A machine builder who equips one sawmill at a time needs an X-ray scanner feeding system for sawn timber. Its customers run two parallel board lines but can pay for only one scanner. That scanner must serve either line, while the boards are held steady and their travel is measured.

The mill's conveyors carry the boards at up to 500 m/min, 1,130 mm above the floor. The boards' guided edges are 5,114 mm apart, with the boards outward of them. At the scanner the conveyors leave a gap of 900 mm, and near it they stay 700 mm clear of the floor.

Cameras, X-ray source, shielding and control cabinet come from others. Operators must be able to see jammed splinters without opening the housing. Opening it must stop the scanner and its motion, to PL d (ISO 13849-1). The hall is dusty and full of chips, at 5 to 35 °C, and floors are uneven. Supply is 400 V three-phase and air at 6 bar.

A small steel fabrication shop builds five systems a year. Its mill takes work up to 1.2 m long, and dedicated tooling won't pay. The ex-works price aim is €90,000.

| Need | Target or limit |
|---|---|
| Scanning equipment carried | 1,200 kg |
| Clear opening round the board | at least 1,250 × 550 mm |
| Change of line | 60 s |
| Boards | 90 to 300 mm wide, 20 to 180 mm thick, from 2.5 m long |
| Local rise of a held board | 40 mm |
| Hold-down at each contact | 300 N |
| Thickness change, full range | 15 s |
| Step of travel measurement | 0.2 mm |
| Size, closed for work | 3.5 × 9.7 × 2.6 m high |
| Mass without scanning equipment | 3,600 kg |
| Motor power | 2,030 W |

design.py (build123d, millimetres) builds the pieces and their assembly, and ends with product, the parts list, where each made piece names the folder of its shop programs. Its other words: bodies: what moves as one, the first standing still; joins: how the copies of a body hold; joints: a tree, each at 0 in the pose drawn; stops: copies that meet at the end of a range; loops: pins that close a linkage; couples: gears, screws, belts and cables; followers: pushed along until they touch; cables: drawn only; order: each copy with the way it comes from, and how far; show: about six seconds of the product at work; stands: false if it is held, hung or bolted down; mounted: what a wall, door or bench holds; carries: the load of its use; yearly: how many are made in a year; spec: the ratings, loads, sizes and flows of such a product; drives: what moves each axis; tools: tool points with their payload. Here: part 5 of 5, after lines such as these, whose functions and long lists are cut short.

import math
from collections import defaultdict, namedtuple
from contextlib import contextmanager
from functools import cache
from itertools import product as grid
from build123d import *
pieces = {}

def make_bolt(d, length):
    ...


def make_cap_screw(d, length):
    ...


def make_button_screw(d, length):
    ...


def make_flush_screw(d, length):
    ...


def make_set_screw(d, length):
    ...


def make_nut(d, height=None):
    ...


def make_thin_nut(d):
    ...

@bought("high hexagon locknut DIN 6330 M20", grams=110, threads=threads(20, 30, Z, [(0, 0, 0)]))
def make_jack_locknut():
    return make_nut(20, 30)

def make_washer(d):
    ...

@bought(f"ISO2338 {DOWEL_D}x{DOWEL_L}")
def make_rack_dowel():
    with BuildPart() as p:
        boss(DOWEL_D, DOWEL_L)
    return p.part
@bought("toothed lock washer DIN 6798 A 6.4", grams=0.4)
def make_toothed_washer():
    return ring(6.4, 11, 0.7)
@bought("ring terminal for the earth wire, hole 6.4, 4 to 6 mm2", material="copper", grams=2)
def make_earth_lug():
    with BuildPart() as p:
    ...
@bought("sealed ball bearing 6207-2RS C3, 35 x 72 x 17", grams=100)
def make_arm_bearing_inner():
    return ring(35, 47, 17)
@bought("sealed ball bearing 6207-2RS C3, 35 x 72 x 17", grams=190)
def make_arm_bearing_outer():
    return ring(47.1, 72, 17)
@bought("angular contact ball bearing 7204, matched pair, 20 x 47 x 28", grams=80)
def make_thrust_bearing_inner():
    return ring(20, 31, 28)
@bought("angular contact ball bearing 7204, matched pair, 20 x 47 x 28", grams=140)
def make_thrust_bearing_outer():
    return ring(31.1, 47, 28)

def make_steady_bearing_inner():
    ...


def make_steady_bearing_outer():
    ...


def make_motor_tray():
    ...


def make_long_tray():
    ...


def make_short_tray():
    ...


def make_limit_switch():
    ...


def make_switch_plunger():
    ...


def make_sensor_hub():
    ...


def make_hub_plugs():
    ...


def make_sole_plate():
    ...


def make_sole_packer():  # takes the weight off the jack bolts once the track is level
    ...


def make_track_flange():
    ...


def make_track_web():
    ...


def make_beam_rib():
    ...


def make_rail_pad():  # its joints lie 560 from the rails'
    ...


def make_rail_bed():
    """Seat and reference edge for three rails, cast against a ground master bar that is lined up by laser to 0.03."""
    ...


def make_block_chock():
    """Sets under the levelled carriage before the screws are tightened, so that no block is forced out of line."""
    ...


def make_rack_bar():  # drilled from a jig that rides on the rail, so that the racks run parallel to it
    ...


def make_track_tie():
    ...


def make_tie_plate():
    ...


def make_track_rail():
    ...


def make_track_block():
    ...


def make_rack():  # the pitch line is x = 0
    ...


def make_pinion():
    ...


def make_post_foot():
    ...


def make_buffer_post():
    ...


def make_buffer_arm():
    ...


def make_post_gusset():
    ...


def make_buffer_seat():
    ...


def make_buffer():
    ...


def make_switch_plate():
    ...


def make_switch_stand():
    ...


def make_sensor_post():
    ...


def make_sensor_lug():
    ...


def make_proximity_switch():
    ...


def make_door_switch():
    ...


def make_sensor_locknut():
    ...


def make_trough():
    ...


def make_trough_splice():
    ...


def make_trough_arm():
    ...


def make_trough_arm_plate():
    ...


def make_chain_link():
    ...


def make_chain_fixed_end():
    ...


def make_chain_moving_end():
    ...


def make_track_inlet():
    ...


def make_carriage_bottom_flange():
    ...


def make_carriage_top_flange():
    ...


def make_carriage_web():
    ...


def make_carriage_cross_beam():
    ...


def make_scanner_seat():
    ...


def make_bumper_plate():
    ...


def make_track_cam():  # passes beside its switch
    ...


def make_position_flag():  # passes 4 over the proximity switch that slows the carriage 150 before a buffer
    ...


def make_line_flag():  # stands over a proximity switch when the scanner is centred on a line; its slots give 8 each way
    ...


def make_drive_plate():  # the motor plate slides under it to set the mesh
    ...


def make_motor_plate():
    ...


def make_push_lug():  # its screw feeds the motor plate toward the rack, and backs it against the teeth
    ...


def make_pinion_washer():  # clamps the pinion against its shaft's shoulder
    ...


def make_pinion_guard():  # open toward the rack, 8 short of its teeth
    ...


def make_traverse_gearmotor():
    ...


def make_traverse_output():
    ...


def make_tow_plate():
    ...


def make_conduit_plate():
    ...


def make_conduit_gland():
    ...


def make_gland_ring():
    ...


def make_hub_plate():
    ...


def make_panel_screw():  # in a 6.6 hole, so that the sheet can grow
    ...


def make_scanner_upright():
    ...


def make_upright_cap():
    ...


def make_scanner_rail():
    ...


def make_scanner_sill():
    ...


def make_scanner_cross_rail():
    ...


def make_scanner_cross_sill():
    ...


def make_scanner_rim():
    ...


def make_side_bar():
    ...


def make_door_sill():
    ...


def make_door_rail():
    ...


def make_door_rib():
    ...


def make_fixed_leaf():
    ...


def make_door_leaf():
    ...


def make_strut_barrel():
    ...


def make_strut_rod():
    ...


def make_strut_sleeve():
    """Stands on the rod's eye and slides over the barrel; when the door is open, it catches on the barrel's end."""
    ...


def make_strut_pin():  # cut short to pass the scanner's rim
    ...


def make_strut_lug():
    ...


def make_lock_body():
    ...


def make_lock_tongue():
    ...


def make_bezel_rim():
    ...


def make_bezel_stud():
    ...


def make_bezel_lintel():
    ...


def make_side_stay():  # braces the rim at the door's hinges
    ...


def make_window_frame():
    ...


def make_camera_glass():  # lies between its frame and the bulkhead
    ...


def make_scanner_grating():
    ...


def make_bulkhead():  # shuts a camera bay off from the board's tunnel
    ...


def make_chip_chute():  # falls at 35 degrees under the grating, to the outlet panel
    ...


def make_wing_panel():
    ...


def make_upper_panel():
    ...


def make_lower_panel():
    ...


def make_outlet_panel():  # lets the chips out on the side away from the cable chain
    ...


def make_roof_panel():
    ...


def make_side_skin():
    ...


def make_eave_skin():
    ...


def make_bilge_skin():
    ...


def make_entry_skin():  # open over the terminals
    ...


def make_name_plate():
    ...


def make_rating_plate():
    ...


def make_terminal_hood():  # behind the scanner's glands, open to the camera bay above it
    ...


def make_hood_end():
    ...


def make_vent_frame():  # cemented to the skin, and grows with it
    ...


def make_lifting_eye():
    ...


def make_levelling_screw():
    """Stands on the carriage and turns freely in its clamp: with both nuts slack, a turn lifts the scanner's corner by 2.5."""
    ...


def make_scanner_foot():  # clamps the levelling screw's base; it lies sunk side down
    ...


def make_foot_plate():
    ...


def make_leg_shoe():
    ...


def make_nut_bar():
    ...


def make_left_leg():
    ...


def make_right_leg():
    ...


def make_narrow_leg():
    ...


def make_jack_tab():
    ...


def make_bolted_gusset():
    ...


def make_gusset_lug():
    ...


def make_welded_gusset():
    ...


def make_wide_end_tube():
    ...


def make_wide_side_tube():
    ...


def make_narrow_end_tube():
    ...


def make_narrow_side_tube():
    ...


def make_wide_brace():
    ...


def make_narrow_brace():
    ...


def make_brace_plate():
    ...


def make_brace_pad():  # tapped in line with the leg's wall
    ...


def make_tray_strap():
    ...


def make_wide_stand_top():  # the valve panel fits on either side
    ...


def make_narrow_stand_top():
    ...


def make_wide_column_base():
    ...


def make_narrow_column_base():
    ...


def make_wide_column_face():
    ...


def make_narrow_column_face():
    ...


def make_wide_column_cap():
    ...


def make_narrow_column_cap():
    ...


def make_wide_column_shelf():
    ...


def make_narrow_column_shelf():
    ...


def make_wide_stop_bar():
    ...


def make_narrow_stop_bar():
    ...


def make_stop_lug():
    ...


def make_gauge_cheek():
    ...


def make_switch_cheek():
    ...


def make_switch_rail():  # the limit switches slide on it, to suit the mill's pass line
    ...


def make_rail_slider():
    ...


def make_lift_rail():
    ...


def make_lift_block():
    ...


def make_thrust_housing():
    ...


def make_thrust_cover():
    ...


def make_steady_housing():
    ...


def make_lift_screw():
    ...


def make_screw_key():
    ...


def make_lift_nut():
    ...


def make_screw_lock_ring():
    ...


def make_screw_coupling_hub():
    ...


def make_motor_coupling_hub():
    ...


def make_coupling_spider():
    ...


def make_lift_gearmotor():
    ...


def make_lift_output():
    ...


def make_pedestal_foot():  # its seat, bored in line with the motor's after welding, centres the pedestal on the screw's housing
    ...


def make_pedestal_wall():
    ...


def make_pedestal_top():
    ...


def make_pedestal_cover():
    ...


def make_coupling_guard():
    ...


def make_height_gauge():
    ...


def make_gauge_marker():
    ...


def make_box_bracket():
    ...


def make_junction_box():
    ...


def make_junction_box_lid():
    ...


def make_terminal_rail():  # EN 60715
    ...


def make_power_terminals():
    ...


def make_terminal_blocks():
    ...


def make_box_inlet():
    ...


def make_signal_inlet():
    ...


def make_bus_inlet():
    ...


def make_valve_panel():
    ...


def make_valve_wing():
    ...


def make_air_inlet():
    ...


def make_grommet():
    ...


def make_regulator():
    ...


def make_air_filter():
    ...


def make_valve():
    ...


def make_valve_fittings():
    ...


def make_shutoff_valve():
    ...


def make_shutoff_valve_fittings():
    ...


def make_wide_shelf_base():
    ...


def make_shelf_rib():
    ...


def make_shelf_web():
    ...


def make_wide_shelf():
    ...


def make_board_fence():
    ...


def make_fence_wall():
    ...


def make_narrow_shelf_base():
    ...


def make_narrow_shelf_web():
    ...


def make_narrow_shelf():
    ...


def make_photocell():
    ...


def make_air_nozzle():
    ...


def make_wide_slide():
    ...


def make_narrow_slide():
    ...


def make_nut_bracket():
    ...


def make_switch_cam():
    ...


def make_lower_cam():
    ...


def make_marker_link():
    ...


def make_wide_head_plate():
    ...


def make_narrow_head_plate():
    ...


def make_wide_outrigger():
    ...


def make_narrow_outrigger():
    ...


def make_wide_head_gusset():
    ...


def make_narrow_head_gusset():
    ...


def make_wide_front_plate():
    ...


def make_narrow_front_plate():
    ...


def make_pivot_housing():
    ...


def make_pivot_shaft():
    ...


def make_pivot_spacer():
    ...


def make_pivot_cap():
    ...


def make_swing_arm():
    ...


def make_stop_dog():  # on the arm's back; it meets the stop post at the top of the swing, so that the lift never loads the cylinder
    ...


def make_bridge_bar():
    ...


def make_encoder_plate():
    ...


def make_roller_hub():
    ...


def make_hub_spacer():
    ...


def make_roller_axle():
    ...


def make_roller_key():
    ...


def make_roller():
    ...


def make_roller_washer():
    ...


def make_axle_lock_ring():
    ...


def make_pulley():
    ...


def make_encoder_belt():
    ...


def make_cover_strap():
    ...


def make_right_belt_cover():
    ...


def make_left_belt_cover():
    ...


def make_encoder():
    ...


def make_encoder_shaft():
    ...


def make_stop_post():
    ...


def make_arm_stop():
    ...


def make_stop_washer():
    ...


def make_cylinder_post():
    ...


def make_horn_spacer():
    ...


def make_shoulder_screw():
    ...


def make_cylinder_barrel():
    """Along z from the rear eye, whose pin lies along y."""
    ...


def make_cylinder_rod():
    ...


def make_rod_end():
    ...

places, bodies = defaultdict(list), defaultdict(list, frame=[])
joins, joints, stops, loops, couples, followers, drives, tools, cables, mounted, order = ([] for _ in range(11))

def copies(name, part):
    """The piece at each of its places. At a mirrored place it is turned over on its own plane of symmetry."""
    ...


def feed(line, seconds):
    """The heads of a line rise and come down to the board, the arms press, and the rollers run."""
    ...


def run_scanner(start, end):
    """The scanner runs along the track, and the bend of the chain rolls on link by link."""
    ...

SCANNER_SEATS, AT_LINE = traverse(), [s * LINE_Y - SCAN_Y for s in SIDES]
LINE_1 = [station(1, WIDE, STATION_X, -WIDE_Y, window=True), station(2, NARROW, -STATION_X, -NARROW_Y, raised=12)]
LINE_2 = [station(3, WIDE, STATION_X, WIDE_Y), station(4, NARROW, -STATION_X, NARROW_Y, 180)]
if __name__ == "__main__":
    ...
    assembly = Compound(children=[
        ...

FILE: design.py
        *copies("Steady bearing inner", make_steady_bearing_inner()),  # Steady bearing inner
        *copies("Steady bearing outer", make_steady_bearing_outer()),  # Steady bearing outer
        *copies("Motor tray", make_motor_tray()),  # Motor tray
        *copies("Long tray", make_long_tray()),  # Long tray
        *copies("Short tray", make_short_tray()),  # Short tray
        *copies("Limit switch", make_limit_switch()),  # Limit switch
        *copies("Switch plunger", make_switch_plunger()),  # Switch plunger
        *copies("Sensor hub", make_sensor_hub()),  # Sensor hub
        *copies("Hub plugs", make_hub_plugs()),  # Hub plugs
        *copies("Sole plate", make_sole_plate()),  # Sole plate
        *copies("Sole packer", make_sole_packer()),  # Sole packer
        *copies("Track flange", make_track_flange()),  # Track flange
        *copies("Track web", make_track_web()),  # Track web
        *copies("Beam rib", make_beam_rib()),  # Beam rib
        *copies("Rail pad", make_rail_pad()),  # Rail pad
        *copies("Rail bed", make_rail_bed()),  # Rail bed
        *copies("Block chock", make_block_chock()),  # Block chock
        *copies("Rack bar", make_rack_bar()),  # Rack bar
        *copies("Track tie", make_track_tie()),  # Track tie
        *copies("Tie plate", make_tie_plate()),  # Tie plate
        *copies("Track rail", make_track_rail()),  # Track rail
        *copies("Track block", make_track_block()),  # Track block
        *copies("Rack", make_rack()),  # Rack
        *copies("Pinion", make_pinion()),  # Pinion
        *copies("Post foot", make_post_foot()),  # Post foot
        *copies("Buffer post", make_buffer_post()),  # Buffer post
        *copies("Buffer arm", make_buffer_arm()),  # Buffer arm
        *copies("Post gusset", make_post_gusset()),  # Post gusset
        *copies("Buffer seat", make_buffer_seat()),  # Buffer seat
        *copies("Buffer", make_buffer()),  # Buffer
        *copies("Switch plate", make_switch_plate()),  # Switch plate
        *copies("Switch stand", make_switch_stand()),  # Switch stand
        *copies("Sensor post", make_sensor_post()),  # Sensor post
        *copies("Sensor lug", make_sensor_lug()),  # Sensor lug
        *copies("Proximity switch", make_proximity_switch()),  # Proximity switch
        *copies("Door switch", make_door_switch()),  # Door switch
        *copies("Sensor locknut", make_sensor_locknut()),  # Sensor locknut
        *copies("Trough", make_trough()),  # Trough
        *copies("Trough splice", make_trough_splice()),  # Trough splice
        *copies("Trough arm", make_trough_arm()),  # Trough arm
        *copies("Trough arm plate", make_trough_arm_plate()),  # Trough arm plate
        *copies("Chain link", make_chain_link()),  # Chain link
        *copies("Chain fixed end", make_chain_fixed_end()),  # Chain fixed end
        *copies("Chain moving end", make_chain_moving_end()),  # Chain moving end
        *copies("Track inlet", make_track_inlet()),  # Track inlet
        *copies("Carriage bottom flange", make_carriage_bottom_flange()),  # Carriage bottom flange
        *copies("Carriage top flange", make_carriage_top_flange()),  # Carriage top flange
        *copies("Carriage web", make_carriage_web()),  # Carriage web
        *copies("Carriage cross beam", make_carriage_cross_beam()),  # Carriage cross beam
        *copies("Scanner seat", make_scanner_seat()),  # Scanner seat
        *copies("Bumper plate", make_bumper_plate()),  # Bumper plate
        *copies("Track cam", make_track_cam()),  # Track cam
        *copies("Position flag", make_position_flag()),  # Position flag
        *copies("Line flag", make_line_flag()),  # Line flag
        *copies("Drive plate", make_drive_plate()),  # Drive plate
        *copies("Motor plate", make_motor_plate()),  # Motor plate
        *copies("Push lug", make_push_lug()),  # Push lug
        *copies("Pinion washer", make_pinion_washer()),  # Pinion washer
        *copies("Pinion guard", make_pinion_guard()),  # Pinion guard
        *copies("Traverse gearmotor", make_traverse_gearmotor()),  # Traverse gearmotor
        *copies("Traverse output", make_traverse_output()),  # Traverse output
        *copies("Tow plate", make_tow_plate()),  # Tow plate
        *copies("Conduit plate", make_conduit_plate()),  # Conduit plate
        *copies("Conduit gland", make_conduit_gland()),  # Conduit gland
        *copies("Gland ring", make_gland_ring()),  # Gland ring
        *copies("Hub plate", make_hub_plate()),  # Hub plate
        *copies("Panel screw", make_panel_screw()),  # Panel screw
        *copies("Scanner upright", make_scanner_upright()),  # Scanner upright
        *copies("Upright cap", make_upright_cap()),  # Upright cap
        *copies("Scanner rail", make_scanner_rail()),  # Scanner rail
        *copies("Scanner sill", make_scanner_sill()),  # Scanner sill
        *copies("Scanner cross rail", make_scanner_cross_rail()),  # Scanner cross rail
        *copies("Scanner cross sill", make_scanner_cross_sill()),  # Scanner cross sill
        *copies("Scanner rim", make_scanner_rim()),  # Scanner rim
        *copies("Side bar", make_side_bar()),  # Side bar
        *copies("Door sill", make_door_sill()),  # Door sill
        *copies("Door rail", make_door_rail()),  # Door rail
        *copies("Door rib", make_door_rib()),  # Door rib
        *copies("Fixed leaf", make_fixed_leaf()),  # Fixed leaf
        *copies("Door leaf", make_door_leaf()),  # Door leaf
        *copies("Strut barrel", make_strut_barrel()),  # Strut barrel
        *copies("Strut rod", make_strut_rod()),  # Strut rod
        *copies("Strut sleeve", make_strut_sleeve()),  # Strut sleeve
        *copies("Strut pin", make_strut_pin()),  # Strut pin
        *copies("Strut lug", make_strut_lug()),  # Strut lug
        *copies("Lock body", make_lock_body()),  # Lock body
        *copies("Lock tongue", make_lock_tongue()),  # Lock tongue
        *copies("Bezel rim", make_bezel_rim()),  # Bezel rim
        *copies("Bezel stud", make_bezel_stud()),  # Bezel stud
        *copies("Bezel lintel", make_bezel_lintel()),  # Bezel lintel
        *copies("Side stay", make_side_stay()),  # Side stay
        *copies("Window frame", make_window_frame()),  # Window frame
        *copies("Camera glass", make_camera_glass()),  # Camera glass
        *copies("Scanner grating", make_scanner_grating()),  # Scanner grating
        *copies("Bulkhead", make_bulkhead()),  # Bulkhead
        *copies("Chip chute", make_chip_chute()),  # Chip chute
        *copies("Wing panel", make_wing_panel()),  # Wing panel
        *copies("Upper panel", make_upper_panel()),  # Upper panel
        *copies("Lower panel", make_lower_panel()),  # Lower panel
        *copies("Outlet panel", make_outlet_panel()),  # Outlet panel
        *copies("Roof panel", make_roof_panel()),  # Roof panel
        *copies("Side skin", make_side_skin()),  # Side skin
        *copies("Eave skin", make_eave_skin()),  # Eave skin
        *copies("Bilge skin", make_bilge_skin()),  # Bilge skin
        *copies("Entry skin", make_entry_skin()),  # Entry skin
        *copies("Name plate", make_name_plate()),  # Name plate
        *copies("Rating plate", make_rating_plate()),  # Rating plate
        *copies("Terminal hood", make_terminal_hood()),  # Terminal hood
        *copies("Hood end", make_hood_end()),  # Hood end
        *copies("Vent frame", make_vent_frame()),  # Vent frame
        *copies("Lifting eye", make_lifting_eye()),  # Lifting eye
        *copies("Levelling screw", make_levelling_screw()),  # Levelling screw
        *copies("Scanner foot", make_scanner_foot()),  # Scanner foot
        *copies("Foot plate", make_foot_plate()),  # Foot plate
        *copies("Leg shoe", make_leg_shoe()),  # Leg shoe
        *copies("Nut bar", make_nut_bar()),  # Nut bar
        *copies("Left leg", make_left_leg()),  # Left leg
        *copies("Right leg", make_right_leg()),  # Right leg
        *copies("Narrow leg", make_narrow_leg()),  # Narrow leg
        *copies("Jack tab", make_jack_tab()),  # Jack tab
        *copies("Bolted gusset", make_bolted_gusset()),  # Bolted gusset
        *copies("Gusset lug", make_gusset_lug()),  # Gusset lug
        *copies("Welded gusset", make_welded_gusset()),  # Welded gusset
        *copies("Wide end tube", make_wide_end_tube()),  # Wide end tube
        *copies("Wide side tube", make_wide_side_tube()),  # Wide side tube
        *copies("Narrow end tube", make_narrow_end_tube()),  # Narrow end tube
        *copies("Narrow side tube", make_narrow_side_tube()),  # Narrow side tube
        *copies("Wide brace", make_wide_brace()),  # Wide brace
        *copies("Narrow brace", make_narrow_brace()),  # Narrow brace
        *copies("Brace plate", make_brace_plate()),  # Brace plate
        *copies("Brace pad", make_brace_pad()),  # Brace pad
        *copies("Tray strap", make_tray_strap()),  # Tray strap
        *copies("Wide stand top", make_wide_stand_top()),  # Wide stand top
        *copies("Narrow stand top", make_narrow_stand_top()),  # Narrow stand top
        *copies("Wide column base", make_wide_column_base()),  # Wide column base
        *copies("Narrow column base", make_narrow_column_base()),  # Narrow column base
        *copies("Wide column face", make_wide_column_face()),  # Wide column face
        *copies("Narrow column face", make_narrow_column_face()),  # Narrow column face
        *copies("Wide column cap", make_wide_column_cap()),  # Wide column cap
        *copies("Narrow column cap", make_narrow_column_cap()),  # Narrow column cap
        *copies("Wide column shelf", make_wide_column_shelf()),  # Wide column shelf
        *copies("Narrow column shelf", make_narrow_column_shelf()),  # Narrow column shelf
        *copies("Wide stop bar", make_wide_stop_bar()),  # Wide stop bar
        *copies("Narrow stop bar", make_narrow_stop_bar()),  # Narrow stop bar
        *copies("Stop lug", make_stop_lug()),  # Stop lug
        *copies("Gauge cheek", make_gauge_cheek()),  # Gauge cheek

        *copies("Switch cheek", make_switch_cheek()),  # Switch cheek
        *copies("Switch rail", make_switch_rail()),  # Switch rail
        *copies("Rail slider", make_rail_slider()),  # Rail slider
        *copies("Lift rail", make_lift_rail()),  # Lift rail
        *copies("Lift block", make_lift_block()),  # Lift block
        *copies("Thrust housing", make_thrust_housing()),  # Thrust housing
        *copies("Thrust cover", make_thrust_cover()),  # Thrust cover
        *copies("Steady housing", make_steady_housing()),  # Steady housing
        *copies("Lift screw", make_lift_screw()),  # Lift screw
        *copies("Screw key", make_screw_key()),  # Screw key
        *copies("Lift nut", make_lift_nut()),  # Lift nut
        *copies("Screw lock ring", make_screw_lock_ring()),  # Screw lock ring
        *copies("Screw coupling hub", make_screw_coupling_hub()),  # Screw coupling hub
        *copies("Motor coupling hub", make_motor_coupling_hub()),  # Motor coupling hub
        *copies("Coupling spider", make_coupling_spider()),  # Coupling spider
        *copies("Lift gearmotor", make_lift_gearmotor()),  # Lift gearmotor
        *copies("Lift output", make_lift_output()),  # Lift output
        *copies("Pedestal foot", make_pedestal_foot()),  # Pedestal foot
        *copies("Pedestal wall", make_pedestal_wall()),  # Pedestal wall
        *copies("Pedestal top", make_pedestal_top()),  # Pedestal top
        *copies("Pedestal cover", make_pedestal_cover()),  # Pedestal cover
        *copies("Coupling guard", make_coupling_guard()),  # Coupling guard
        *copies("Height gauge", make_height_gauge()),  # Height gauge
        *copies("Gauge marker", make_gauge_marker()),  # Gauge marker
        *copies("Box bracket", make_box_bracket()),  # Box bracket
        *copies("Junction box", make_junction_box()),  # Junction box
        *copies("Junction box lid", make_junction_box_lid()),  # Junction box lid
        *copies("Terminal rail", make_terminal_rail()),  # Terminal rail
        *copies("Power terminals", make_power_terminals()),  # Power terminals
        *copies("Terminal blocks", make_terminal_blocks()),  # Terminal blocks
        *copies("Box inlet", make_box_inlet()),  # Box inlet
        *copies("Signal inlet", make_signal_inlet()),  # Signal inlet
        *copies("Bus inlet", make_bus_inlet()),  # Bus inlet
        *copies("Valve panel", make_valve_panel()),  # Valve panel
        *copies("Valve wing", make_valve_wing()),  # Valve wing
        *copies("Air inlet", make_air_inlet()),  # Air inlet
        *copies("Grommet", make_grommet()),  # Grommet
        *copies("Regulator", make_regulator()),  # Regulator
        *copies("Air filter", make_air_filter()),  # Air filter
        *copies("Valve", make_valve()),  # Valve
        *copies("Valve fittings", make_valve_fittings()),  # Valve fittings
        *copies("Shutoff valve", make_shutoff_valve()),  # Shutoff valve
        *copies("Shutoff valve fittings", make_shutoff_valve_fittings()),  # Shutoff valve fittings
        *copies("Wide shelf base", make_wide_shelf_base()),  # Wide shelf base
        *copies("Shelf rib", make_shelf_rib()),  # Shelf rib
        *copies("Shelf web", make_shelf_web()),  # Shelf web
        *copies("Wide shelf", make_wide_shelf()),  # Wide shelf
        *copies("Board fence", make_board_fence()),  # Board fence
        *copies("Fence wall", make_fence_wall()),  # Fence wall
        *copies("Narrow shelf base", make_narrow_shelf_base()),  # Narrow shelf base
        *copies("Narrow shelf web", make_narrow_shelf_web()),  # Narrow shelf web
        *copies("Narrow shelf", make_narrow_shelf()),  # Narrow shelf
        *copies("Photocell", make_photocell()),  # Photocell
        *copies("Air nozzle", make_air_nozzle()),  # Air nozzle
        *copies("Wide slide", make_wide_slide()),  # Wide slide
        *copies("Narrow slide", make_narrow_slide()),  # Narrow slide
        *copies("Nut bracket", make_nut_bracket()),  # Nut bracket
        *copies("Switch cam", make_switch_cam()),  # Switch cam
        *copies("Lower cam", make_lower_cam()),  # Lower cam
        *copies("Marker link", make_marker_link()),  # Marker link
        *copies("Wide head plate", make_wide_head_plate()),  # Wide head plate
        *copies("Narrow head plate", make_narrow_head_plate()),  # Narrow head plate
        *copies("Wide outrigger", make_wide_outrigger()),  # Wide outrigger
        *copies("Narrow outrigger", make_narrow_outrigger()),  # Narrow outrigger
        *copies("Wide head gusset", make_wide_head_gusset()),  # Wide head gusset
        *copies("Narrow head gusset", make_narrow_head_gusset()),  # Narrow head gusset
        *copies("Wide front plate", make_wide_front_plate()),  # Wide front plate
        *copies("Narrow front plate", make_narrow_front_plate()),  # Narrow front plate
        *copies("Pivot housing", make_pivot_housing()),  # Pivot housing
        *copies("Pivot shaft", make_pivot_shaft()),  # Pivot shaft
        *copies("Pivot spacer", make_pivot_spacer()),  # Pivot spacer
        *copies("Pivot cap", make_pivot_cap()),  # Pivot cap
        *copies("Swing arm", make_swing_arm()),  # Swing arm
        *copies("Stop dog", make_stop_dog()),  # Stop dog
        *copies("Bridge bar", make_bridge_bar()),  # Bridge bar
        *copies("Encoder plate", make_encoder_plate()),  # Encoder plate
        *copies("Roller hub", make_roller_hub()),  # Roller hub
        *copies("Hub spacer", make_hub_spacer()),  # Hub spacer
        *copies("Roller axle", make_roller_axle()),  # Roller axle
        *copies("Roller key", make_roller_key()),  # Roller key
        *copies("Roller", make_roller()),  # Roller
        *copies("Roller washer", make_roller_washer()),  # Roller washer
        *copies("Axle lock ring", make_axle_lock_ring()),  # Axle lock ring
        *copies("Pulley", make_pulley()),  # Pulley
        *copies("Encoder belt", make_encoder_belt()),  # Encoder belt
        *copies("Cover strap", make_cover_strap()),  # Cover strap
        *copies("Right belt cover", make_right_belt_cover()),  # Right belt cover
        *copies("Left belt cover", make_left_belt_cover()),  # Left belt cover
        *copies("Encoder", make_encoder()),  # Encoder
        *copies("Encoder shaft", make_encoder_shaft()),  # Encoder shaft
        *copies("Stop post", make_stop_post()),  # Stop post
        *copies("Arm stop", make_arm_stop()),  # Arm stop
        *copies("Stop washer", make_stop_washer()),  # Stop washer
        *copies("Cylinder post", make_cylinder_post()),  # Cylinder post
        *copies("Horn spacer", make_horn_spacer()),  # Horn spacer
        *copies("Shoulder screw", make_shoulder_screw()),  # Shoulder screw
        *copies("Cylinder barrel", make_cylinder_barrel()),  # Cylinder barrel
        *copies("Cylinder rod", make_cylinder_rod()),  # Cylinder rod
        *copies("Rod end", make_rod_end()),  # Rod end
        *copies("Bolt M8x12", make_bolt(8, 12)),  # Bolt M8x12
        *copies("Bolt M8x16", make_bolt(8, 16)),  # Bolt M8x16
        *copies("Bolt M8x25", make_bolt(8, 25)),  # Bolt M8x25
        *copies("Bolt M10x20", make_bolt(10, 20)),  # Bolt M10x20
        *copies("Bolt M10x25", make_bolt(10, 25)),  # Bolt M10x25
        *copies("Bolt M10x30", make_bolt(10, 30)),  # Bolt M10x30
        *copies("Bolt M12x25", make_bolt(12, 25)),  # Bolt M12x25
        *copies("Bolt M12x40", make_bolt(12, 40)),  # Bolt M12x40
        *copies("Bolt M12x180", make_bolt(12, 180)),  # Bolt M12x180
        *copies("Bolt M16x65", make_bolt(16, 65)),  # Bolt M16x65
        *copies("Bolt M20x100", make_bolt(20, 100)),  # Bolt M20x100
        *copies("Button screw M5x10", make_button_screw(5, 10)),  # Button screw M5x10
        *copies("Button screw M5x12", make_button_screw(5, 12)),  # Button screw M5x12
        *copies("Button screw M5x16", make_button_screw(5, 16)),  # Button screw M5x16
        *copies("Button screw M6x10", make_button_screw(6, 10)),  # Button screw M6x10
        *copies("Button screw M10x16", make_button_screw(10, 16)),  # Button screw M10x16
        *copies("Cap screw M4x6", make_cap_screw(4, 6)),  # Cap screw M4x6
        *copies("Cap screw M4x8", make_cap_screw(4, 8)),  # Cap screw M4x8
        *copies("Cap screw M4x12", make_cap_screw(4, 12)),  # Cap screw M4x12
        *copies("Cap screw M4x16", make_cap_screw(4, 16)),  # Cap screw M4x16
        *copies("Cap screw M4x20", make_cap_screw(4, 20)),  # Cap screw M4x20
        *copies("Cap screw M4x25", make_cap_screw(4, 25)),  # Cap screw M4x25
        *copies("Cap screw M5x20", make_cap_screw(5, 20)),  # Cap screw M5x20
        *copies("Cap screw M5x40", make_cap_screw(5, 40)),  # Cap screw M5x40
        *copies("Cap screw M5x45", make_cap_screw(5, 45)),  # Cap screw M5x45
        *copies("Cap screw M6x8", make_cap_screw(6, 8)),  # Cap screw M6x8
        *copies("Cap screw M6x16", make_cap_screw(6, 16)),  # Cap screw M6x16
        *copies("Cap screw M6x20", make_cap_screw(6, 20)),  # Cap screw M6x20
        *copies("Cap screw M6x25", make_cap_screw(6, 25)),  # Cap screw M6x25
        *copies("Cap screw M6x30", make_cap_screw(6, 30)),  # Cap screw M6x30
        *copies("Cap screw M6x35", make_cap_screw(6, 35)),  # Cap screw M6x35
        *copies("Cap screw M6x100", make_cap_screw(6, 100)),  # Cap screw M6x100
        *copies("Cap screw M8x20", make_cap_screw(8, 20)),  # Cap screw M8x20
        *copies("Cap screw M8x25", make_cap_screw(8, 25)),  # Cap screw M8x25
        *copies("Cap screw M8x30", make_cap_screw(8, 30)),  # Cap screw M8x30
        *copies("Cap screw M10x20", make_cap_screw(10, 20)),  # Cap screw M10x20
        *copies("Cap screw M10x25", make_cap_screw(10, 25)),  # Cap screw M10x25
        *copies("Flush screw M8x25", make_flush_screw(8, 25)),  # Flush screw M8x25
        *copies("Nut M5", make_nut(5)),  # Nut M5
        *copies("Nut M12", make_nut(12)),  # Nut M12
        *copies("Nut M16", make_nut(16)),  # Nut M16
        *copies("Nut M20", make_nut(20)),  # Nut M20
        *copies("Set screw M4x10", make_set_screw(4, 10)),  # Set screw M4x10
        *copies("Set screw M5x8", make_set_screw(5, 8)),  # Set screw M5x8
        *copies("Thin nut M12x1.25", make_thin_nut(12)),  # Thin nut M12x1.25
        *copies("Thin nut M16x1", make_thin_nut(16)),  # Thin nut M16x1
        *copies("Washer M5", make_washer(5)),  # Washer M5
        *copies("Washer M6", make_washer(6)),  # Washer M6
        *copies("Washer M10", make_washer(10)),  # Washer M10
        *copies("Washer M12", make_washer(12)),  # Washer M12
    ])

product = {
    "name": "Timber scanner feeding system",
    "yearly": 5,
    "pieces": pieces,
    "bodies": bodies,
    "joins": joins,
    "joints": joints,
    "stops": stops,
    "loops": loops,
    "couples": couples,
    "followers": followers,
    "drives": drives,
    "tools": tools,
    # The cabinet with PLC, converters, 24 V supply, fuses, safety relay and stop button stands apart; its cables plug into the inlets of the four junction boxes and of the track.
    # 400 V three-phase, 16 A: a converter for each gearmotor. Traverse 0.55 kW, 1.6 A (4 A peak), with brake and protector: 8 x 1.0 mm2, 12 across, through the chain.
    #   Lifts 0.37 kW, 1.1 A (3 A peak), with brakes and protectors: 8 x 0.75 mm2, 10 across, from the box's motor inlet over its 8 power terminals and up the motor tray.
    #   Scanner: hybrid cable with 5 x 2.5 mm2, 4 x 0.5 mm2 for the door switches, and fibres, 22 across, through the chain to the terminals in its hood. Motor and scanner take 11 of the track inlet's 12 power contacts.
    # 24 V DC, 2.5 A to each box by a signal inlet of its own, 9 across: 2 cores for the supply, 2 for the transducer, 4 for the limit switches
    #   and 5 for the valve coils (2 W), which is 14 of 19 contacts; with the 4 of the bus inlet, 18 of 28 poles. The bus runs on, 7 across, through the head's loop
    #   to the module that counts the rollers' encoders and reads the piston sensors.
    #   4 A to the track's inlet: 2 cores for the supply, 4 for its limit switches, 4 for its proximity switches and 4 for the doors', 14 of 24 contacts.
    #   Its bus cable, 8 across, runs through the chain to the carriage's modules and the motor's encoder, and brings 24 V to the door switches.
    # Air, 6 bar, comes in at the bulkhead union of a wide station and at the filter of a narrow one, and passes a 3/2 shut-off valve (on a wide station, then a master regulator).
    #   Each cylinder has a regulator (2 to 3.5 bar), a 5/2 valve that lifts at rest, two 8 mm tubes through the head's loop and a piloted check valve at its lifting port; each nozzle has a regulator and a 3/2 valve. No port is spare.
    # Earth: from each inlet to a screw of its own on the stand or track, and by a 6 mm2 wire of its own through the chain to the carriage and the scanner.
    # Stop button: two channels take the converters' torque off, drop the brake contactors, and let the shut-off valves close and vent the stations. The check valves keep raised arms up.
    #   Each door switch has two channels of its own to the safety relay, past the bus: an open door stops the traverse and switches the scanner off.
    "cables": cables,
    "order": order,
    "show": run_scanner(0, AT_LINE[0]) + feed(LINE_1, 0.5) + run_scanner(*AT_LINE) + feed(LINE_2, 0.5),
    "carries": [{"on": SCANNER_SEATS, "newtons": 12000}],
    "stands": False,
    "mounted": mounted,  # M16 anchors through the sole plates and feet hold these to the floor; the anchors are left out
    "spec": {"grams": 3100000, "volts": 400, "watts": 2030},  # the mass is an estimate, with the scanner's housing empty
}
